A supplier of handling components wants a miniature pneumatic angular gripper to sell to builders of small assembly machines. Their machines pick small parts from feeders and set them in nests, often with several grippers side by side. Each builder screws on its own fingers, of up to 10 g each.

The machines run indoors in two shifts, with filtered air and some oil mist. Flow controls sit in the machine's air lines. Setters sometimes leave them fully open, and the gripper must survive that. Seals must be changeable at a bench with hand tools and no press.

A small precision machine shop will make it. The shop can grind outside faces but not narrow slots, and there is no budget for dies or moulds.

| Item | Target or limit |
|---|---|
| Quantity | 500 a year |
| Works cost | €90 at most |
| Envelope with hose fittings, jaws at any angle, no fingers | 40 × 30 × 42 mm high |
| Mass | 60 g at most |
| Part carried | 50 g, gripped up to 10 mm beyond the jaw tips, accelerated at 20 m/s² |
| Grip at the outer finger screw, 6 bar | at least 9 N a jaw |
| Gap between bare jaw tips | from 0.5 mm or less to 12 mm or more |
| Air | 6 bar; must work from 1.5 to 7 bar |
| Duty | 150 cycles a minute |
| Machine's mounting face, from the gripping axis, X along the jaw movement | M3 screws at (−9, 9) and (9, −9); 2 mm dowels at (±9.5, 0) |
| Fingers | two M3 screws a jaw, 6.35 mm apart |
| Hose | soft, 2 mm bore |
| Supplier's label | flat area of at least 22 × 11 mm |

# The design

### What the fingers must hold

The hardest lift is straight up: 0.05 kg × (9.8 + 20) m/s² = 1.49 N. With two fingers and a friction of 0.2, each must press with 1.49 / (2 × 0.2) = 3.7 N, at 10 mm beyond the tips. The 9 N at the outer finger screw asks for more torque, so it sizes the cylinder.

Two other cases size the drive. A part held off centre stops one jaw first, and that jaw then takes the whole piston force at 7 bar. With the flow controls open, the piston arrives at its stops at full speed.

### One cylinder, two jaws, one pin

Z rises from the mounting face. The piston moves along Z, and its rod carries a cross pin that lies in an open fork on each jaw. Up opens, down closes. The pivots stand 7.15 mm either side of the axis.

| Choice | Alternative | Why it loses |
|---|---|---|
| Air both ways | Spring return | At 1.5 bar the piston closes with 15 N. I estimate 7 N of seal drag; a spring that beats it leaves about 1 N |
| 12 mm bore | 10 mm | Gives 7.3 N at the outer screw. Reaching 9 N moves the pivots out to 8.9 mm, with a longer body and stroke |
| | 16 mm | A plug seat 17 mm wide reaches the dowel holes |
| Cross pin in forks | Two links | Two more pieces and more pins for the same swing, against the €90 aim |
| Cylinder bored in the body, plug and circlip | Cover plate | Its screws compete with the mounting screws and air ports for the corners |
| Aluminium body | Steel | 26 g becomes 76 g, over the whole limit |

With a 4 mm rod, closing acts on 100.5 mm²: 60 N at 6 bar and 70 N at 7. Opening acts on 113 mm²: 79 N at 7 bar. Allowing 20 % for friction, each jaw gets 0.8 × 60 / 2 × 7.15 = 172 N·mm. The outer screw is 15.6 mm from the pivot, so the grip there is 11 N. At 10 mm beyond the tip it is 172 / 28.5 = 6.0 N. Torque is least with the jaws upright, so this holds over the whole swing.

The piston moves 0.62 mm down and 2.2 mm up from upright jaws. That swings each jaw 5.0° in and 17.1° out.

### Fitting a cylinder under a slot

The body is 25 × 25.5 × 20.5 mm. Its height is a stack: 0.9 mm rim, 1 circlip, 2.4 plug space, 7.0 chamber, 2.2 roof and 7 slot. Two nestings keep it short. The rod bush hangs into a cup in the piston, and the piston's nose enters a dish in the plug. The floors of cup and dish are also the end stops. The plug's boss, 4 mm wide and 1.7 mm long, stands inside the circlip and ends 0.2 mm short of the mounting face, so it adds no height.

### Getting air past the dowels and seals

Drilled straight at the cylinder, the lower port would cut a dowel hole, and the 2.5 mm mouth of the upper one would lie in the path of the piston seal. Both ports therefore enter at a corner that the mounting screws leave free, 8.6 mm off centre. The upper one passes 1.35 mm clear of the bore, the lower one 0.85 mm clear of the plug seat. Cross drillings from the label face join them to the cylinder. Pressed balls shut these, and the label covers the balls.

Each cross drilling ends in a 0.5 mm orifice. Choked exhaust leaves at about 199 m/s at chamber density, so in steady motion the piston is held to 199 × 0.196 / 113 = 0.35 m/s closing and 0.39 m/s opening. This takes the place of bumpers, which would add height.

### The forks decide the jaw steel

One jaw alone can see 79 / cos 17° = 83 N from the 2 mm pin over 2.15 mm of contact. The pressure is 0.418 × √(83 × 207,000 / 2.15) ≈ 1,180 MPa. Aluminium would dent. Tempered 420 steel with 600 MPa yield starts to give near 1,000 MPa, so the fork must be induction hardened, which isn't in the model yet: it names only tempered bar. The shop cannot grind a 2.03 mm slot, so it is milled to size first; only the jaw's sides are ground afterwards.

The lower prong bends at about 90 MPa (73 N × 1 mm on a section 2.4 × 1.45 mm).

Each jaw has a 2.4 mm arm on one side and a relief on the rest of its width for the other jaw's arm. Turned half round, the same piece serves both sides: one design, made 1,000 times a year, which helps the cost.

### Guiding the rod

A single loaded jaw pulls 2.62 mm off the rod's axis: 79 × 2.62 = 207 N·mm. With that jaw wide open, its tilted fork also pushes the rod sideways with 79 × tan 17.1° = 24.3 N, 8.08 mm above the middle of the bearing. That is 196 N·mm at right angles to the first, 285 N·mm together. A bearing 3.4 mm long in the bush carries this tilt with 6 × 285 / (4 × 3.4²) = 37 MPa at its ends.

### Pieces and how they are made

At 500 a year with no tooling budget, the metal pieces are cut from bar.

| Piece | Material | Process and what it asks |
|---|---|---|
| Body | aluminium 6061-T6 | Milled, hard anodised; cylinder and bush seat bored in one chucking |
| Jaw, 2 | stainless steel 420 | Milled, fork hardened, sides ground |
| Rod | stainless steel 420 | Turned, then tongue milled and pin hole reamed |
| Piston | brass C360 | Turned; land, groove and rod socket in one chucking |
| Rod bush | phosphor bronze | Turned; bearing, groove and seat in one chucking |
| Bore plug | aluminium 6061-T6 | Turned, boss tapped M2, anodised |
| Label | PET | Film cut by laser |

Bought: two 2.5 × 22 dowels as pivots, a 2 × 7.8 needle roller as drive pin, an M2 × 5 countersunk screw, three NBR O-rings (NBR withstands oil mist), a 13 × 1 circlip, two balls, and two M3 hose barbs with washers. The ground pins save grinding our own.

The two hoses push onto barbs at one end face. There are no cables.

### Building it and changing seals

1. Press the balls into the body, then the bush with its seal and retaining compound from below.
2. Drop in the rod with its drive pin from above. The slot walls trap the pin.
3. Slide each jaw in from its end and press its pivot pin into the far wall.
4. Fit piston, screw, plug and circlip through the base, then the barbs and the label.

For new seals, take out the circlip, turn an M2 screw into the plug's boss and draw the plug out by hand. Undo the piston screw, swing the jaws wide, lift out the rod and push the piston out from above with a 3 mm pin through the bush. No press fit is disturbed.

### Check against the brief

| Target | Verdict |
|---|---|
| 500 a year | Met: no piece needs a die or mould |
| €90 | Not costed, which must be done before release. Served by one jaw design, bought pins and a cylinder without liner or cover |
| Envelope | Met: 35.4 × 25.6 × 36.7 mm, highest with the jaws open |
| 60 g | Met by estimate: about 50 g |
| 50 g part | Met by calculation at 6 bar: 6.0 N a finger against 3.7 N; not held at 1.5 bar, where (15 − 7) / 2 × 7.15 / 28.5 leaves 1.0 N. Even the 16 mm bore that reaches the dowel holes would be too small for that, so before release the buyer must say whether the full 50 g is to be carried at 1.5 bar too |
| 9 N grip | Met by calculation: 11 N |
| Tip gap | Met: 0.1 to 14.4 mm; with all play taken up I expect it to close to under 0.3 mm |
| 1.5 to 7 bar | To be tested at 1.5 bar, where drag takes about half the force |
| 150 cycles a minute | To be tested; at 50 mm/s both strokes take 0.11 s of the 0.4 s. Wear life isn't shown: two shifts of 8 hours make 144,000 cycles a day, and the buyer must name the life to test for |
| Open flow controls | To be tested. I estimate a 350 N blow on a fork and 2,400 MPa under the pin, close to the 2,800 MPa that would dent it once hardened. The same blow bends the lower prong at about 420 MPa, so fatigue at the fork's root has to be worked out first. If either fails, the orifices must be made smaller |
| Mounting, fingers, hose | Met: M3 threads and 2 mm dowel holes at the given places, M3 finger threads 6.35 mm apart, 2.4 mm barbs for the 2 mm hose |
| Label area | Met: 24.4 × 12.5 mm flat under a label 24.6 mm wide |
| Seal change | To be tried at the bench: no press fit is in the way. A plain plug would have nothing to grip, and blowing it out at 6 bar would shoot it at the fitter with 80 N, so a screw in its threaded boss draws it out by hand. That takes at most 13 N against the vacuum behind it and, I estimate, 10 N of seal drag. Counting half of 1 mm of M2 thread, the shear is 23 / (π × 2 × 0.5) = 7 MPa, which aluminium bears easily |

Still open: the grip is lost when the air fails. The buyer must say whether a part may then drop; if not, the closing line needs a pilot-operated check valve.

Trade-offs I accept: the slot is open and relies on grease to keep dirt out. There is no place for a position switch. A new jaw, unlike a new seal, needs its pivot pin punched out.

design.py (build123d, millimetres) builds the pieces and their assembly, and ends with product, the parts list, where each made piece names the folder of its shop programs. Its other words: bodies: what moves as one, the first standing still; joins: how the copies of a body hold; joints: a tree, each at 0 in the pose drawn; flexible: thin and springy; stops: copies that meet at the end of a range; loops: pins that close a linkage; cables: drawn only; order: each copy with the way it comes from, and how far; show: about six seconds of the product at work; stands: false if it is held, hung or bolted down; mounted: what a wall, door or bench holds; along: threaded on before the wire is fixed; yearly: how many are made in a year; spec: the ratings, loads, sizes and flows of such a product; drives: what moves each axis; tools: tool points with their payload.

FILE: design.py
"""Miniature double-acting pneumatic angular gripper. X runs along the jaw slot, Y along the pivot pins, Z up from the base."""
import math

from build123d import *


# Body
BODY_L, BODY_W, BODY_H = 25, 25.5, 20.5
CORNER_R = 0.3  # upright edges
EDGE = 0.2  # edge break on body and jaws
LEAD = 0.3  # lead-in of bores and shaft ends
SLOT_W, SLOT_DEPTH = 8, 7
SLOT_FLOOR = BODY_H - SLOT_DEPTH
PIVOT_PITCH, PIVOT_DROP = 14.3, 3
PIVOT_X, PIVOT_Z = PIVOT_PITCH / 2, BODY_H - PIVOT_DROP
PIVOT_D, PIVOT_SUNK, PIVOT_CROWN = 2.5, 0.05, 0.35
PIVOT_L, PIVOT_LEAD = 22, 0.4  # the pins reach into the far wall
PIVOT_SLIP_D, PIVOT_SEAT_D = 2.51, 2.49  # F7 and N7: the m6 pins slide through the near wall and are pressed into the far one only
PIVOT_ENTRY = 0.5  # the sliding size runs so far into the far wall as a lead-in
PIVOT_SLIP_DEPTH, PIVOT_SEAT_DEPTH = (BODY_W + SLOT_W) / 2 + PIVOT_ENTRY, PIVOT_L + PIVOT_SUNK
PILOT_D = 2.2  # drilled ahead of the reamers; its step stops pins and balls, and it lets a punch reach the pins
PIVOT_SINK = 2.7

# Threads of body and jaws: M3 x 0.5
THREAD_D, THREAD_PITCH = 3, 0.5
TAP_DRILL = THREAD_D - THREAD_PITCH
THREAD_SINK = 3.4
DRILL_ANGLE = 140

# Mounting face: two threads on a diagonal through the gripping axis, and two H7 holes for the machine's ISO 8734 dowels
MOUNT_PITCH, MOUNT_THREAD, MOUNT_DEPTH = 18, 5, 7
MOUNTS = [(side * MOUNT_PITCH / 2, -side * MOUNT_PITCH / 2) for side in (-1, 1)]
DOWEL_D, DOWEL_PITCH, DOWEL_DEPTH = 2, 19, 3
DOWEL_PILOT_D, DOWEL_PILOT_DEPTH, DOWEL_SINK = 1.8, 4, 2.6
DOWELS = [(side * DOWEL_PITCH / 2, 0) for side in (-1, 1)]

# Cylinder, from the base upward
BORE_D, ROD_D = 12, 4
STROKE_IN, STROKE_OUT = 0.62, 2.2  # piston travel down and up from upright jaws; the tips close to 0.1
CLIP_BORE, CLIP_GROOVE_D, CLIP_GROOVE_W, CLIP_Z = 13, 13.6, 1.1, 0.9  # seat of a DIN 472 13 x 1 circlip
CLIP_T, CLIP_LUG, CLIP_B, CLIP_HOLE, CLIP_GAP = 1, 3.6, 1.8, 1.5, 3.6
PLUG_T, PLUG_PLAY, PLUG_FLOAT, PLUG_TAPER = 2.3, 0.08, 0.1, 0.1
DISH_D, DISH_DEPTH = 6.8, 1.5  # 45 degree dish in the plug, on whose floor the piston lands
BOSS_D, BOSS_H, BOSS_THREAD, BOSS_DRILLED = 4, 1.7, 1.2, 1.7  # under the plug, clear of the circlip's lugs; an M2 screw in it draws the plug out
GALLERY_D, GALLERY_H = 12.5, 0.5  # the lower air way ends in this step, which is wider than the piston seal
BORE_LEAD_H = 0.5  # cone above it that closes the piston seal
SEAT_LEAD_D, SEAT_LEAD_H = 13.4, 0.35  # cone that leads the plug seal out of the circlip groove
PLUG_Z = CLIP_Z + CLIP_T
SHOULDER_Z = PLUG_Z + PLUG_T + PLUG_FLOAT

# O-rings (bore, cord) and their grooves (diameter, width); the two that slide are squeezed by 11 to 12 %
PISTON_RING, PISTON_GROOVE_D, PISTON_GROOVE_W = (9, 1.5), 9.35, 1.8
PLUG_RING, PLUG_GROOVE_D, PLUG_GROOVE_W = (11, 1), 11.4, 1.3
ROD_RING, ROD_GROOVE_D, ROD_GROOVE_W = (3.8, 1), 5.7, 1.25

# Piston, from its underside upward: nose, flange, seal groove, bearing land
NOSE_D, NOSE_H = 6, 1.9  # 45 degree cone round the screw's head
FLANGE_D, FLANGE_T = 11.8, 0.5  # clear of the bore
LAND_T, PISTON_PLAY = 1.4, 0.1  # the body's hard anodising takes 0.025 of the play
CUP_D, CUP_DEPTH = 7.6, 2.9  # room for the rod bush, whose end stops the opening stroke
SOCKET_DEPTH = 1.1  # centres the rod
HEADROOM = 0.2  # left over the piston for the air
PISTON_SEAL_H = NOSE_H + FLANGE_T + PISTON_GROOVE_W / 2
PISTON_H = NOSE_H + FLANGE_T + PISTON_GROOVE_W + LAND_T
PISTON_Z = PLUG_Z + PLUG_T - DISH_DEPTH + STROKE_IN
ROOF_Z = PISTON_Z + PISTON_H + STROKE_OUT + HEADROOM

# Piston screw, ISO 10642 M2 x 5
SCREW_D, SCREW_PITCH, SCREW_L, SCREW_HEAD_D = 2, 0.4, 5, 4.48
SCREW_KEY, SCREW_KEY_DEPTH = 1.3, 0.88
SCREW_HOLE, SCREW_SUNK = 2.4, 0.1
SCREW_SINK, SCREW_TAP_DRILL = SCREW_HEAD_D + 2 * SCREW_SUNK, SCREW_D - SCREW_PITCH

# Rod bush, pressed into the roof from below: pressure and the piston's stop both push it onto its shoulder
BUSH_D, BUSH_TIGHT, BUSH_SHANK_L, BUSH_HEAD_D = 6, 0.02, 2.5, 7.3  # r6 in H7
BUSH_TAPER, BUSH_MOUTH = 0.1, 0.5  # lead-ins for the seat and for the rod
LIP_D, LIP_T = 5.1, 0.45  # the rod seal is pushed straight in past this low lip
BUSH_HEAD_L = CUP_DEPTH + HEADROOM
BUSH_L, BUSH_Z = BUSH_HEAD_L + BUSH_SHANK_L, ROOF_Z - BUSH_HEAD_L
ROD_SEAL_Z = BUSH_Z + LIP_T + ROD_GROOVE_W / 2

# Air ways: the lower port opens the jaws, the upper one closes them
PORT_Y, PORT_ZS, PORT_SINK = -8.6, (3.7, 9.5), 3.3
PORT_THREAD, PORT_DEPTH = 5, 13.5  # the tap drill runs on past the middle of the body
OVER_SHOULDER, UNDER_ROOF = 0.1, 0.3  # where the cross drillings from the label face meet the cylinder
CROSS_ZS = (SHOULDER_Z + OVER_SHOULDER, ROOF_Z - UNDER_ROOF)
ORIFICE_D, ORIFICE_DEPTH = 0.5, 7  # each ends in an orifice that keeps the piston under 0.4 m/s at its stops
BALL_D, BALL_SEAT_D, BALL_SEAT_DEPTH = 2.5, 2.48, 2  # the balls that shut them
BALL_PILOT_DEPTH, BALL_SINK = 5, 3.1
BALL_Y = -BODY_W / 2 + BALL_SEAT_DEPTH - math.sqrt(BALL_D**2 - PILOT_D**2) / 2

# Rod and drive pin
ROD_PLAY = 0.03
ROD_TIP_D, ROD_TIP_H = 3.5, 0.4  # cone that opens the rod seal
ROD_THREAD, ROD_DRILLED, ROD_SINK = 4.5, 6, 2.3  # for the piston screw
EYE_D, EYE_H = 5, 4
TONGUE_T, TONGUE_UNDER = 2.8, 3.6  # the flats reach so far below the pin that the rod lifts out between wide-open jaws
DRIVE_D, DRIVE_L, DRIVE_CROWN = 2, 7.8, 0.2  # a needle roller, trapped between the walls of the slot
DRIVE_HOLE, DRIVE_SINK = 2.01, 2.4  # it slides into the eye
ROD_Z = PISTON_Z + PISTON_H - CUP_DEPTH - SOCKET_DEPTH
DRIVE_Z = PIVOT_Z - ROD_Z  # above the rod's lower end
ROD_L = DRIVE_Z + EYE_H / 2

# Jaw, about its pivot, with X toward the other jaw
JAW_W, JAW_H, JAW_GAP = 7.9, 18.5, 3.2
HUB_R, BLEND_R, TIP_R = 3, 2.5, 0.3
BLADE_OUT, BLADE_IN = 0.9, PIVOT_X - JAW_GAP / 2
FINGER_FROM_TIP, FINGER_PITCH = 2.9, 6.35
FINGER_ZS = [JAW_H - FINGER_FROM_TIP - k * FINGER_PITCH for k in range(2)]
ARM_TOP = 2.8
ARM_W, ARM_L, ARM_RISE = 2.4, 8.4, 6  # width, length, and the slope of its underside in degrees
FORK_W, FORK_ROOT, FORK_LEAD = 2.03, 7, 0.6  # a running fit on the drive pin
RELIEF_R, RELIEF_Z = 3.5, 2.7  # room for the rod and for the other jaw's arm
RELIEF_FILLET = 0.5
JAW_BORE, JAW_BORE_SINK = 2.52, 3.1  # runs on the pivot pin
SWING_IN, SWING_OUT = (math.degrees(math.atan(s / PIVOT_X)) for s in (STROKE_IN, STROKE_OUT))

# Hose barb for soft hose of 2 mm bore, and its washer
HEX_AF, HEX_H = 4.5, 2.4
NECK_D, NECK_L, NECK_BLEND = 2, 2.4, 0.5
CONE_D, CONE_TIP_D, CONE_L, CONES = 2.4, 1.7, 2.4, 2
BARB_BORE, BARB_MOUTH = 0.9, 1.2
BARB_THREAD = 4.2
BARB_TURNS = (40, 14)  # where the hexagons stand when tight
WASHER_D, WASHER_T = 5.2, 0.8
BARB_X = -BODY_L / 2 - WASHER_T
BARB_TIP = HEX_H + NECK_L + CONES * CONE_L

# Label
LABEL_L, LABEL_H, LABEL_T, LABEL_R, LABEL_Z = 24.6, 12.5, 0.1, 0.8, 2

# Ratings
BAR, BAR_MOST = 6, 7
CLOSING_AREA = math.pi / 4 * (BORE_D**2 - ROD_D**2)
CLOSING_N, PEAK_N = (round(CLOSING_AREA * bar / 10) for bar in (BAR, BAR_MOST))
EFFICIENCY = 0.8  # seals and pins
JAW_TORQUE = round(EFFICIENCY * CLOSING_N / 2 * PIVOT_X)  # N mm on each jaw
GRIP_MOST_N = round(PEAK_N / 2 * PIVOT_X / FINGER_ZS[0])  # at the outer finger thread

UP = (Align.CENTER, Align.CENTER, Align.MIN)


def point_length(d):
    """The height of a drill's point."""
    return d / 2 / math.tan(math.radians(DRILL_ANGLE / 2))


def stepped_hole(sink, *steps):
    """The room of a hole that runs from z = 0 down: a 90 degree countersink, steps of (diameter, depth), and the drill's point."""
    points, top = [(0, 0), (sink / 2, 0)], (sink - steps[0][0]) / 2
    for d, depth in steps:
        points += [(d / 2, -top), (d / 2, -depth)]
        top = depth
    with BuildPart(mode=Mode.PRIVATE) as room:
        with BuildSketch(Plane.XZ):
            Polygon(*points, (0, -top - point_length(steps[-1][0])), align=None)
        revolve(axis=Axis.Z)
    return room.part


def cylinder_section():
    """Half the section of the cylinder as (radius, z), from the base to the floor of the slot."""
    seat, clip, gallery, bore, bush = CLIP_BORE / 2, CLIP_GROOVE_D / 2, GALLERY_D / 2, BORE_D / 2, BUSH_D / 2
    flank, cone = CLIP_Z + CLIP_GROOVE_W, SHOULDER_Z + GALLERY_H
    return [(seat + LEAD, 0), (seat, LEAD), (seat, CLIP_Z), (clip, CLIP_Z), (clip, flank), (SEAT_LEAD_D / 2, flank), (seat, flank + SEAT_LEAD_H),
            (seat, SHOULDER_Z), (gallery, SHOULDER_Z), (gallery, cone), (bore, cone + BORE_LEAD_H), (bore, ROOF_Z),
            (bush + LEAD, ROOF_Z), (bush, ROOF_Z + LEAD), (bush, SLOT_FLOOR)]


def slot_outline():
    """The jaw slot from above, with a lead-in for the jaws at each end."""
    with BuildSketch(mode=Mode.PRIVATE) as outline:
        Rectangle(BODY_L, SLOT_W)
        with Locations((-BODY_L / 2, 0), (BODY_L / 2, 0)):
            RegularPolygon(SLOT_W / 2 + LEAD, 4)
    return outline.sketch


def make_body():
    mount = stepped_hole(THREAD_SINK, (THREAD_D, MOUNT_THREAD), (TAP_DRILL, MOUNT_DEPTH))
    dowel_hole = stepped_hole(DOWEL_SINK, (DOWEL_D, DOWEL_DEPTH), (DOWEL_PILOT_D, DOWEL_PILOT_DEPTH))
    pivot_hole = stepped_hole(PIVOT_SINK, (PIVOT_SLIP_D, PIVOT_SLIP_DEPTH), (PIVOT_SEAT_D, PIVOT_SEAT_DEPTH), (PILOT_D, BODY_W))
    port = stepped_hole(PORT_SINK, (THREAD_D, PORT_THREAD), (TAP_DRILL, PORT_DEPTH))
    ball_seat = stepped_hole(BALL_SINK, (BALL_SEAT_D, BALL_SEAT_DEPTH), (PILOT_D, BALL_PILOT_DEPTH))
    slot = slot_outline()
    front = Plane.XZ.offset(BODY_W / 2)
    back = Plane((0, BODY_W / 2, 0), x_dir=(-1, 0, 0), z_dir=(0, 1, 0))
    with BuildPart() as body:
        with BuildSketch():
            RectangleRounded(BODY_L, BODY_W, CORNER_R)
        extrude(amount=BODY_H)
        # Jaw slot
        with BuildSketch(Plane.XY.offset(SLOT_FLOOR)):
            add(slot)
        extrude(amount=SLOT_DEPTH, mode=Mode.SUBTRACT)
        levels = body.edges().group_by(Axis.Z)
        chamfer(levels[0] + levels[-1], EDGE)
        # Cylinder with its circlip groove and the seat of the rod bush
        with BuildSketch(Plane.XZ):
            Polygon((0, 0), *cylinder_section(), (0, SLOT_FLOOR), align=None)
        revolve(axis=Axis.Z, mode=Mode.SUBTRACT)
        # Pivot holes, in line through both walls
        with Locations(front):
            with Locations((-PIVOT_X, PIVOT_Z), (PIVOT_X, PIVOT_Z)):
                add(pivot_hole, mode=Mode.SUBTRACT)
        with Locations(back):
            with Locations((-PIVOT_X, PIVOT_Z), (PIVOT_X, PIVOT_Z)):
                CounterSinkHole(PILOT_D / 2, PIVOT_SINK / 2, BODY_W - PIVOT_SEAT_DEPTH, 90)
        # Ports, M3
        with Locations(*[Location((-BODY_L / 2, PORT_Y, z), (0, -90, 0)) for z in PORT_ZS]):
            add(port, mode=Mode.SUBTRACT)
        # Cross drillings with their ball seats and orifices
        with Locations(front):
            with Locations(*[(0, z) for z in CROSS_ZS]):
                add(ball_seat, mode=Mode.SUBTRACT)
                Hole(ORIFICE_D / 2, ORIFICE_DEPTH)
        # Mounting threads, M3, and dowel holes
        with Locations(*[Location((x, y, 0), (180, 0, 0)) for x, y in MOUNTS]):
            add(mount, mode=Mode.SUBTRACT)
        with Locations(*[Location((x, y, 0), (180, 0, 0)) for x, y in DOWELS]):
            add(dowel_hole, mode=Mode.SUBTRACT)
    return body.part


def jaw_outline():
    """The side view of hub, blade and arm, before the fork is cut."""
    blend = Vector(BLADE_OUT - BLEND_R, math.sqrt((HUB_R + BLEND_R) ** 2 - (BLADE_OUT - BLEND_R) ** 2))
    neck = blend.normalized() * HUB_R
    heel = Vector(0, -HUB_R).rotate(Axis.Z, ARM_RISE)
    toe = Vector(ARM_L, heel.Y + (ARM_L - heel.X) * math.tan(math.radians(ARM_RISE)))
    with BuildSketch(mode=Mode.PRIVATE) as outline:
        with BuildLine():
            Polyline(heel, toe, (ARM_L, ARM_TOP), (BLADE_IN + BLEND_R, ARM_TOP))
            RadiusArc((BLADE_IN + BLEND_R, ARM_TOP), (BLADE_IN, ARM_TOP + BLEND_R), BLEND_R)
            Polyline((BLADE_IN, ARM_TOP + BLEND_R), (BLADE_IN, JAW_H), (BLADE_OUT, JAW_H), (BLADE_OUT, blend.Y))
            RadiusArc((BLADE_OUT, blend.Y), neck, BLEND_R)
            ThreePointArc(neck, (-HUB_R, 0), heel)
        make_face()
        fillet(outline.vertices().group_by(Axis.Y)[-1] + outline.vertices().group_by(Axis.X)[-1], TIP_R)
    return outline.sketch


def fork_outline(width=FORK_W):
    """The fork's slot from the mouth of one prong to the other; its round root lies between the two middle points."""
    half = width / 2
    upper = [(ARM_L, half + FORK_LEAD), (ARM_L - FORK_LEAD, half), (FORK_ROOT, half)]
    return upper + [(x, -z) for x, z in reversed(upper)]


def make_jaw():
    outline, fork = jaw_outline(), fork_outline()
    with BuildPart() as jaw:
        with BuildSketch(Plane.XZ):
            add(outline)
        extrude(amount=JAW_W / 2, both=True)
        sides = jaw.edges().group_by(Axis.Y)
        fillet(sides[0] + sides[-1], EDGE)
        # Relief: it leaves the arm standing on the -Y side
        with BuildPart(mode=Mode.SUBTRACT) as relief:
            with BuildSketch(Plane.XZ.offset(JAW_W / 2 - ARM_W)):
                with Locations((PIVOT_X, RELIEF_Z)):
                    Circle(RELIEF_R)
                    Rectangle(2 * RELIEF_R, RELIEF_Z + 2 * HUB_R, align=(Align.CENTER, Align.MAX))
            extrude(amount=-JAW_W)
            fillet(relief.edges().group_by(Axis.Y)[0], RELIEF_FILLET)
        # Fork for the drive pin
        with BuildSketch(Plane.XZ):
            Polygon(*fork, align=None)
            with Locations((FORK_ROOT, 0)):
                Circle(FORK_W / 2)
        extrude(amount=JAW_W, mode=Mode.SUBTRACT)
        # Pivot bore
        with Locations(Location((0, -JAW_W / 2, 0), (90, 0, 0)), Location((0, JAW_W / 2, 0), (-90, 0, 0))):
            CounterSinkHole(JAW_BORE / 2, JAW_BORE_SINK / 2, JAW_W, 90)
        # Finger threads, M3 through, countersunk on both faces
        with Locations(*[Location((x, 0, z), (0, turn, 0)) for x, turn in ((BLADE_OUT, -90), (BLADE_IN, 90)) for z in FINGER_ZS]):
            CounterSinkHole(THREAD_D / 2, THREAD_SINK / 2, BLADE_IN - BLADE_OUT, 90)
    return jaw.part


def make_piston():
    """z = 0 is the end of its nose."""
    with BuildPart() as piston:
        with Locations((0, 0, PISTON_SEAL_H)):
            Cylinder((BORE_D - PISTON_PLAY) / 2, PISTON_H - PISTON_SEAL_H, align=UP)
        with Locations((0, 0, NOSE_H)):
            Cylinder(FLANGE_D / 2, PISTON_SEAL_H - NOSE_H, align=UP)
        rims = piston.edges().filter_by(GeomType.CIRCLE).group_by(Axis.Z)
        chamfer(rims[0] + rims[-1], EDGE)
        Cone(NOSE_D / 2, NOSE_D / 2 + NOSE_H, NOSE_H, align=UP)
        # Seal groove
        with BuildSketch(Plane.XY.offset(PISTON_SEAL_H)):
            Circle(BORE_D / 2)
            Circle(PISTON_GROOVE_D / 2, mode=Mode.SUBTRACT)
        extrude(amount=PISTON_GROOVE_W / 2, both=True, mode=Mode.SUBTRACT)
        # Cup and the rod's socket
        with Locations((0, 0, PISTON_H)):
            CounterSinkHole(CUP_D / 2, CUP_D / 2 + EDGE, CUP_DEPTH, 90)
        with Locations((0, 0, PISTON_H - CUP_DEPTH)):
            CounterSinkHole(ROD_D / 2, ROD_D / 2 + EDGE, SOCKET_DEPTH, 90)
        # Hole for the screw
        with Locations(Location((0, 0, 0), (180, 0, 0))):
            CounterSinkHole(SCREW_HOLE / 2, SCREW_SINK / 2, PISTON_H, 90)
    return piston.part


def make_rod():
    """z = 0 is the end that stands in the piston."""
    thread = stepped_hole(ROD_SINK, (SCREW_D, ROD_THREAD), (SCREW_TAP_DRILL, ROD_DRILLED))
    shank = (ROD_D - ROD_PLAY) / 2
    with BuildPart() as rod:
        with Locations((0, 0, ROD_L - EYE_H)):
            Cylinder(EYE_D / 2, EYE_H, align=UP)
        chamfer(rod.edges().filter_by(GeomType.CIRCLE), LEAD)
        with Locations((0, 0, ROD_TIP_H)):
            Cylinder(shank, DRIVE_Z - ROD_TIP_H, align=UP)
        Cone(ROD_TIP_D / 2, shank, ROD_TIP_H, align=UP)
        # Flats of the tongue, which lies between the arms of the jaws
        with BuildSketch(Plane.XY.offset(DRIVE_Z - TONGUE_UNDER)):
            Circle(EYE_D)
            Rectangle(2 * EYE_D, TONGUE_T, mode=Mode.SUBTRACT)
        extrude(amount=TONGUE_UNDER + EYE_H / 2, mode=Mode.SUBTRACT)
        # Hole for the drive pin
        with Locations(Location((0, TONGUE_T / 2, DRIVE_Z), (-90, 0, 0))):
            CounterSinkHole(DRIVE_HOLE / 2, DRIVE_SINK / 2, TONGUE_T, 90)
        # Thread for the piston screw, M2
        with Locations(Location((0, 0, 0), (180, 0, 0))):
            add(thread, mode=Mode.SUBTRACT)
    return rod.part


def make_rod_bush():
    """z = 0 is the end that stops the piston."""
    shank = (BUSH_D + BUSH_TIGHT) / 2
    with BuildPart() as bush:
        Cylinder(BUSH_HEAD_D / 2, BUSH_HEAD_L, align=UP)
        chamfer(bush.edges().sort_by(Axis.Z)[0], EDGE)
        Cylinder(shank, BUSH_L - LEAD, align=UP)
        with Locations((0, 0, BUSH_L - LEAD)):
            Cone(shank, shank - BUSH_TAPER, LEAD, align=UP)
        # Bearing
        with Locations((0, 0, BUSH_L)):
            CounterSinkHole(ROD_D / 2, ROD_D / 2 + BUSH_MOUTH, BUSH_L, 90)
        # Lip and seal groove
        with Locations(Location((0, 0, 0), (180, 0, 0))):
            CounterSinkHole(LIP_D / 2, LIP_D / 2 + EDGE, LIP_T, 90)
        with Locations((0, 0, LIP_T)):
            Cylinder(ROD_GROOVE_D / 2, ROD_GROOVE_W, align=UP, mode=Mode.SUBTRACT)
    return bush.part


def make_bore_plug():
    """z = 0 is the face that rests on the circlip, and the boss points down."""
    thread = stepped_hole(ROD_SINK, (SCREW_D, BOSS_THREAD), (SCREW_TAP_DRILL, BOSS_DRILLED))
    rim = (CLIP_BORE - PLUG_PLAY) / 2
    with BuildPart() as plug:
        Cylinder(rim, PLUG_T - LEAD, align=UP)
        with Locations((0, 0, PLUG_T - LEAD)):
            Cone(rim, rim - PLUG_TAPER, LEAD, align=UP)
        # Seal groove
        with BuildSketch(Plane.XY.offset(PLUG_T / 2)):
            Circle(CLIP_BORE / 2)
            Circle(PLUG_GROOVE_D / 2, mode=Mode.SUBTRACT)
        extrude(amount=PLUG_GROOVE_W / 2, both=True, mode=Mode.SUBTRACT)
        # Dish for the piston's nose
        with Locations((0, 0, PLUG_T - DISH_DEPTH)):
            Cone(DISH_D / 2, DISH_D / 2 + DISH_DEPTH, DISH_DEPTH, align=UP, mode=Mode.SUBTRACT)
        # Boss with a blind thread, M2
        with Locations((0, 0, -BOSS_H)):
            Cylinder(BOSS_D / 2, BOSS_H, align=UP)
        with Locations(Location((0, 0, -BOSS_H), (180, 0, 0))):
            add(thread, mode=Mode.SUBTRACT)
    return plug.part


def make_label():
    with BuildPart() as label:
        with BuildSketch():
            RectangleRounded(LABEL_L, LABEL_H, LABEL_R)
        extrude(amount=LABEL_T)
    return label.part


def make_pivot_pin():
    """Hardened dowel; z = 0 is the end that goes in first."""
    with BuildPart() as pin:
        with Locations((0, 0, PIVOT_LEAD)):
            Cylinder(PIVOT_D / 2, PIVOT_L - PIVOT_LEAD, align=UP)
        fillet(pin.edges().sort_by(Axis.Z)[-1], PIVOT_CROWN)
        Cone(PIVOT_D / 2 - PIVOT_LEAD * math.tan(math.radians(15)), PIVOT_D / 2, PIVOT_LEAD, align=UP)
    return pin.part


def make_drive_pin():
    with BuildPart() as pin:
        Cylinder(DRIVE_D / 2, DRIVE_L, align=UP)
        fillet(pin.edges().filter_by(GeomType.CIRCLE), DRIVE_CROWN)
    return pin.part


def make_piston_screw():
    """The top of the head lies on z = 0, and the shank points down."""
    head = (SCREW_HEAD_D - SCREW_D) / 2
    with BuildPart() as screw:
        with Locations((0, 0, -SCREW_L)):
            Cylinder(SCREW_D / 2, SCREW_L, align=UP)
        chamfer(screw.edges().sort_by(Axis.Z)[0], SCREW_PITCH / 2)
        with Locations((0, 0, -head)):
            Cone(SCREW_D / 2, SCREW_HEAD_D / 2, head, align=UP)
        with BuildSketch():
            RegularPolygon(SCREW_KEY / 2, 6, major_radius=False)
        extrude(amount=-SCREW_KEY_DEPTH, mode=Mode.SUBTRACT)
    return screw.part


def o_ring(bore, cord):
    # Drawn as sold; in its groove it is stretched and squeezed
    with BuildPart() as ring:
        Torus((bore + cord) / 2, cord / 2)
    return ring.part


def make_piston_seal():
    return o_ring(*PISTON_RING)


def make_rod_seal():
    return o_ring(*ROD_RING)


def make_plug_seal():
    return o_ring(*PLUG_RING)


def make_circlip():
    """Sprung into its groove, with the gap toward -Y."""
    outer = CLIP_GROOVE_D / 2
    reach, across = outer - CLIP_LUG + CLIP_HOLE, CLIP_GAP / 2 + CLIP_HOLE
    turn = math.asin(across / reach)
    with BuildPart() as clip:
        with BuildSketch() as flat:
            Circle(outer + CLIP_B)
            with Locations((0, -0.2 * CLIP_B)):
                Circle(outer - 0.8 * CLIP_B, mode=Mode.SUBTRACT)
            # Lugs
            with Locations(Location((0, 0, 0), (0, 0, math.degrees(turn)))):
                with Locations((-CLIP_GAP / 4, -outer)):
                    Rectangle(2 * CLIP_HOLE + CLIP_GAP / 2, 2 * CLIP_LUG)
            mirror(about=Plane.YZ)
            Circle(outer, mode=Mode.INTERSECT)
            Rectangle(CLIP_GAP, 2 * outer, align=(Align.CENTER, Align.MAX), mode=Mode.SUBTRACT)
            fillet(flat.vertices(), 0.2 * CLIP_B)
            # Holes for the pliers
            with Locations(*[(side * across, -reach * math.cos(turn)) for side in (-1, 1)]):
                Circle(CLIP_HOLE / 2, mode=Mode.SUBTRACT)
        extrude(amount=CLIP_T)
    return clip.part


def make_passage_ball():
    with BuildPart() as ball:
        Sphere(BALL_D / 2)
    return ball.part


def make_hose_barb():
    """The hexagon's underside lies on z = 0, and the thread points down."""
    with BuildPart() as barb:
        with BuildSketch():
            RegularPolygon(HEX_AF / 2, 6, major_radius=False)
        extrude(amount=HEX_H)
        Cone(HEX_AF / 2 + HEX_H * math.tan(math.radians(60)), HEX_AF / 2, HEX_H, align=UP, mode=Mode.INTERSECT)
        # Thread
        with Locations((0, 0, -BARB_THREAD)):
            Cylinder(THREAD_D / 2, BARB_THREAD, align=UP)
        chamfer(barb.edges().group_by(Axis.Z)[0], LEAD)
        # Neck and cones
        with Locations((0, 0, HEX_H)):
            Cylinder(NECK_D / 2, NECK_L, align=UP)
        fillet(barb.edges(Select.LAST).filter_by(GeomType.CIRCLE).sort_by(Axis.Z)[0], NECK_BLEND)
        with Locations(*[(0, 0, HEX_H + NECK_L + k * CONE_L) for k in range(CONES)]):
            Cone(CONE_D / 2, CONE_TIP_D / 2, CONE_L, align=UP)
        with Locations((0, 0, BARB_TIP)):
            CounterSinkHole(BARB_BORE / 2, BARB_MOUTH / 2, BARB_TIP + BARB_THREAD, 90)
    return barb.part


def make_port_washer():
    with BuildPart() as washer:
        Cylinder(WASHER_D / 2, WASHER_T, align=UP)
        fillet(washer.edges().filter_by(GeomType.CIRCLE), EDGE)
        Hole(THREAD_D / 2)
    return washer.part


if __name__ == "__main__":
    jaw, pivot_pin, ball, barb, washer = make_jaw(), make_pivot_pin(), make_passage_ball(), make_hose_barb(), make_port_washer()
    assembly = Compound(children=[
        Location() * make_body(),  # Body-1
        Location((-PIVOT_X, 0, PIVOT_Z)) * jaw,  # Jaw-1
        Location((PIVOT_X, 0, PIVOT_Z), (0, 0, 180)) * jaw,  # Jaw-2
        *[Location((x, PIVOT_L + PIVOT_SUNK - BODY_W / 2, PIVOT_Z), (90, 0, 0)) * pivot_pin for x in (-PIVOT_X, PIVOT_X)],  # Pivot pin
        Location((0, 0, PISTON_Z)) * make_piston(),  # Piston-1
        Location((0, 0, PISTON_Z + PISTON_SEAL_H)) * make_piston_seal(),  # Piston seal-1
        Location((0, 0, PISTON_Z + SCREW_SUNK), (180, 0, 0)) * make_piston_screw(),  # Piston screw-1
        Location((0, 0, ROD_Z)) * make_rod(),  # Rod-1
        Location((0, -DRIVE_L / 2, PIVOT_Z), (-90, 0, 0)) * make_drive_pin(),  # Drive pin-1
        Location((0, 0, BUSH_Z)) * make_rod_bush(),  # Rod bush-1
        Location((0, 0, ROD_SEAL_Z)) * make_rod_seal(),  # Rod seal-1
        Location((0, 0, PLUG_Z)) * make_bore_plug(),  # Bore plug-1
        Location((0, 0, PLUG_Z + PLUG_T / 2)) * make_plug_seal(),  # Plug seal-1
        Location((0, 0, CLIP_Z)) * make_circlip(),  # Circlip-1
        *[Location((0, BALL_Y, z)) * ball for z in CROSS_ZS],  # Passage ball
        *[Location((-BODY_L / 2, PORT_Y, z), (0, -90, 0)) * washer for z in PORT_ZS],  # Port washer
        *[Location((BARB_X, PORT_Y, z), (0, -90, 30 + turn)) * barb for z, turn in zip(PORT_ZS, BARB_TURNS)],  # Hose barb
        Location((0, -BODY_W / 2, LABEL_Z + LABEL_H / 2), (90, 0, 0)) * make_label(),  # Label-1
    ])

product = {
    "name": "Miniature pneumatic angular gripper",
    "yearly": 500,
    "pieces": {
        "Body": {"folder": "body", "material": "aluminium 6061-T6", "finish": "#22231c anodised"},
        # Jaws and rod are cut from 420 bar that is bought quenched and tempered (600 MPa yield)
        "Jaw": {"folder": "jaw", "material": "stainless steel 420", "finish": "stainless steel"},
        "Rod": {"folder": "rod", "material": "stainless steel 420", "finish": "stainless steel"},
        "Piston": {"folder": "piston", "material": "brass C360", "finish": "brass"},
        "Rod bush": {"folder": "rod_bush", "material": "phosphor bronze", "finish": "bronze"},
        "Bore plug": {"folder": "bore_plug", "material": "aluminium 6061-T6", "finish": "anodised aluminium"},
        "Label": {"folder": "label", "material": "PET", "finish": "#c3cdc8 plastic"},
        "Pivot pin": {"bought": "hardened dowel pin 2.5 m6 x 22, steel, ISO 8734", "material": "hardened steel, 60 HRC", "finish": "ground steel", "grams": 0.84},
        "Drive pin": {"bought": "needle roller 2 x 7.8, DIN 5402-3 form B, hardened steel", "material": "hardened steel, 60 HRC", "finish": "ground steel", "grams": 0.19},
        "Piston screw": {"bought": "ISO10642 M2x5"},
        "Piston seal": {"bought": "ORING 9x1.5", "material": "rubber NBR", "finish": "black rubber"},
        "Rod seal": {"bought": "ORING 3.8x1", "material": "rubber NBR", "finish": "black rubber"},
        "Plug seal": {"bought": "ORING 11x1", "material": "rubber NBR", "finish": "black rubber"},
        "Circlip": {"bought": "bore circlip DIN 472 13 x 1, groove 13.6 x 1.1", "material": "spring steel", "finish": "blackened spring steel", "grams": 0.448, "flexible": True},
        "Passage ball": {"bought": "BALL 2.5", "material": "stainless steel 420", "finish": "stainless steel"},
        "Hose barb": {"bought": "hose barb fitting M3, hose 2 mm, straight, brass", "material": "brass", "finish": "brass", "grams": 0.66,
                      "threads": [{"male": True, "d": THREAD_D, "pitch": THREAD_PITCH, "from": [0, 0, 0], "to": [0, 0, -BARB_THREAD]}]},
        "Port washer": {"bought": "sealing washer M3, 3 x 5.2 x 0.8, nylon", "material": "PA6", "finish": "#9aa096 plastic", "grams": 0.013},
    },
    # Slot, pins and seals are greased; the grease is no piece
    "bodies": {"frame": ["Body-1"], "piston": ["Piston-1", "Piston seal-1", "Piston screw-1", "Rod-1", "Drive pin-1"], "left jaw": ["Jaw-1"], "right jaw": ["Jaw-2"]},
    "joins": [
        ["Pivot pin-1", "Body-1", "press"], ["Pivot pin-2", "Body-1", "press"], ["Rod bush-1", "Body-1", "press"],
        ["Passage ball-1", "Body-1", "press"], ["Passage ball-2", "Body-1", "press"], ["Label-1", "Body-1", "glue"],
    ],
    "joints": [
        {"name": "piston", "type": "slide", "on": "frame", "moves": "piston", "at": [0, 0, ROD_SEAL_Z], "axis": [0, 0, 1], "range": [-STROKE_IN, STROKE_OUT]},
        {"name": "left jaw", "type": "hinge", "on": "frame", "moves": "left jaw", "at": [-PIVOT_X, 0, PIVOT_Z], "axis": [0, -1, 0], "range": [-SWING_IN, SWING_OUT]},
        {"name": "right jaw", "type": "hinge", "on": "frame", "moves": "right jaw", "at": [PIVOT_X, 0, PIVOT_Z], "axis": [0, 1, 0], "range": [-SWING_IN, SWING_OUT]},
    ],
    "stops": [
        {"joint": "piston", "at": -STROKE_IN, "between": ["Piston-1", "Bore plug-1"]},
        {"joint": "piston", "at": STROKE_OUT, "between": ["Piston-1", "Rod bush-1"]},
    ],
    # The drive pin has 0.03 of play in each fork, so a driven jaw lags by a tenth of a degree
    "loops": [
        {"between": [name, "piston"], "type": "slot", "at": [0, side * (JAW_W - ARM_W) / 2, PIVOT_Z], "axis": [0, 1, 0], "along": [1, 0, 0]}
        for name, side in (("left jaw", -1), ("right jaw", 1))
    ],
    # The cylinder's closing force at 6 and 7 bar, before seal friction; it opens with an eighth more
    "drives": [{"joint": "piston", "by": ["Body-1", "Piston-1"], "rated": CLOSING_N, "peak": PEAK_N, "speed": 50, "brake": False}],
    "tools": [{"on": "Jaw-1", "at": [-JAW_GAP / 2, 0, PIVOT_Z + FINGER_ZS[0]], "payload_kg": 0.05}],
    # Supply: filtered air, 6 bar (1.5 to 7), from the machine's 5/2 valve, which its stop circuit switches; the hoses end at the barbs.
    # A meter-out flow control in each hose sets the working speed; without them, the orifices in the body limit it.
    # Hose barb-1 feeds the room under the piston and opens the jaws; Hose barb-2 feeds the room above it and closes them.
    # The gripper has no electric part.
    "cables": [],
    "order": [
        {"put": ["Body-1"]},
        {"put": ["Passage ball-1", "Passage ball-2"], "from": [0, -1, 0], "travel": 5},
        # Anaerobic retaining compound locks and seals the bush in its seat
        {"group": "gland", "steps": [{"put": ["Rod bush-1"]}, {"put": ["Rod seal-1"], "from": [0, 0, -1], "travel": 4}]},
        {"put": ["@gland"], "from": [0, 0, -1], "travel": 16},
        # Grease keeps the drive pin in the eye until the slot traps it, and the seal holds the rod at its height
        {"group": "rod", "steps": [{"put": ["Rod-1"]}, {"put": ["Drive pin-1"], "from": [0, 1, 0], "travel": 8}]},
        {"put": ["@rod"], "from": [0, 0, 1], "travel": 18},
        # Each pivot pin slides through the near wall and the jaw, and is then pressed onto its shoulder in the far wall
        {"put": ["Jaw-1"], "from": [-1, 0, 0], "travel": 18},
        {"put": ["Pivot pin-1"], "from": [0, -1, 0], "travel": 26},
        {"put": ["Jaw-2"], "from": [1, 0, 0], "travel": 18},
        {"put": ["Pivot pin-2"], "from": [0, -1, 0], "travel": 26},
        # The jaws keep the rod from turning; threadlocker locks and seals the screw. For new seals, only circlip, plug and screw are undone
        {"group": "piston", "steps": [{"put": ["Piston-1"]}, {"put": ["Piston seal-1"], "from": [0, 0, -1], "travel": 6}]},
        {"put": ["@piston"], "from": [0, 0, -1], "travel": 12},
        {"put": ["Piston screw-1"], "from": [0, 0, -1], "travel": 10},
        {"group": "plug", "steps": [{"put": ["Bore plug-1"]}, {"put": ["Plug seal-1"], "from": [0, 0, 1], "travel": 5}]},
        {"put": ["@plug"], "from": [0, 0, -1], "travel": 8},
        # Pliers close the circlip, which springs into its groove
        {"put": ["Circlip-1"], "from": [0, 0, -1], "travel": 5},
        # The barbs are screwed in with thread sealant, which also locks them
        {"group": "opening port", "steps": [{"put": ["Hose barb-1"]}, {"put": ["Port washer-1"], "from": [1, 0, 0], "travel": 6}]},
        {"put": ["@opening port"], "from": [-1, 0, 0], "travel": 8},
        {"group": "closing port", "steps": [{"put": ["Hose barb-2"]}, {"put": ["Port washer-2"], "from": [1, 0, 0], "travel": 6}]},
        {"put": ["@closing port"], "from": [-1, 0, 0], "travel": 8},
        {"put": ["Label-1"], "from": [0, -1, 0], "travel": 5},
    ],
    "show": [
        {"move": {"piston": STROKE_OUT}, "seconds": 1.2},
        {"move": {"piston": -STROKE_IN}, "seconds": 1.2},
        {"move": {"piston": STROKE_OUT}, "seconds": 0.8},
        {"move": {"piston": -STROKE_IN}, "seconds": 0.8},
        {"move": {"piston": STROKE_OUT}, "seconds": 0.8},
        {"move": {"piston": 0}, "seconds": 1.2},
    ],
    "stands": False,
    "mounted": ["Body-1"],
    "spec": {
        "size": [35.4, 25.6, 36],
        "grams": 50,
        "mates": [["Body-1", "M3"], ["Jaw-1", "M3"], ["Jaw-2", "M3"]],
        "work": [{"drive": "piston", "by": "fluid", "out": name, "travel": 21, "newtons": JAW_TORQUE, "rated": CLOSING_N} for name in ("left jaw", "right jaw")],
        "loads": [
            {"in": "Body-1", "bar": BAR_MOST},
            *[{"on": name, "newtons": GRIP_MOST_N, "way": [side, 0, 0], "at": [side * JAW_GAP / 2, 0, PIVOT_Z + FINGER_ZS[0]]} for name, side in (("Jaw-1", -1), ("Jaw-2", 1))],
        ],
        "flows": [
            {"of": "air", "bar": BAR_MOST, "in": [BARB_X - BARB_TIP + 1, PORT_Y, PORT_ZS[0]], "out": [0, 5.5, SHOULDER_Z + GALLERY_H / 2], "bore": 0.9 * ORIFICE_D},
            {"of": "air", "bar": BAR_MOST, "in": [BARB_X - BARB_TIP + 1, PORT_Y, PORT_ZS[1]], "out": [0, 5, ROOF_Z - 1], "bore": 0.9 * ORIFICE_D},
        ],
    },
}
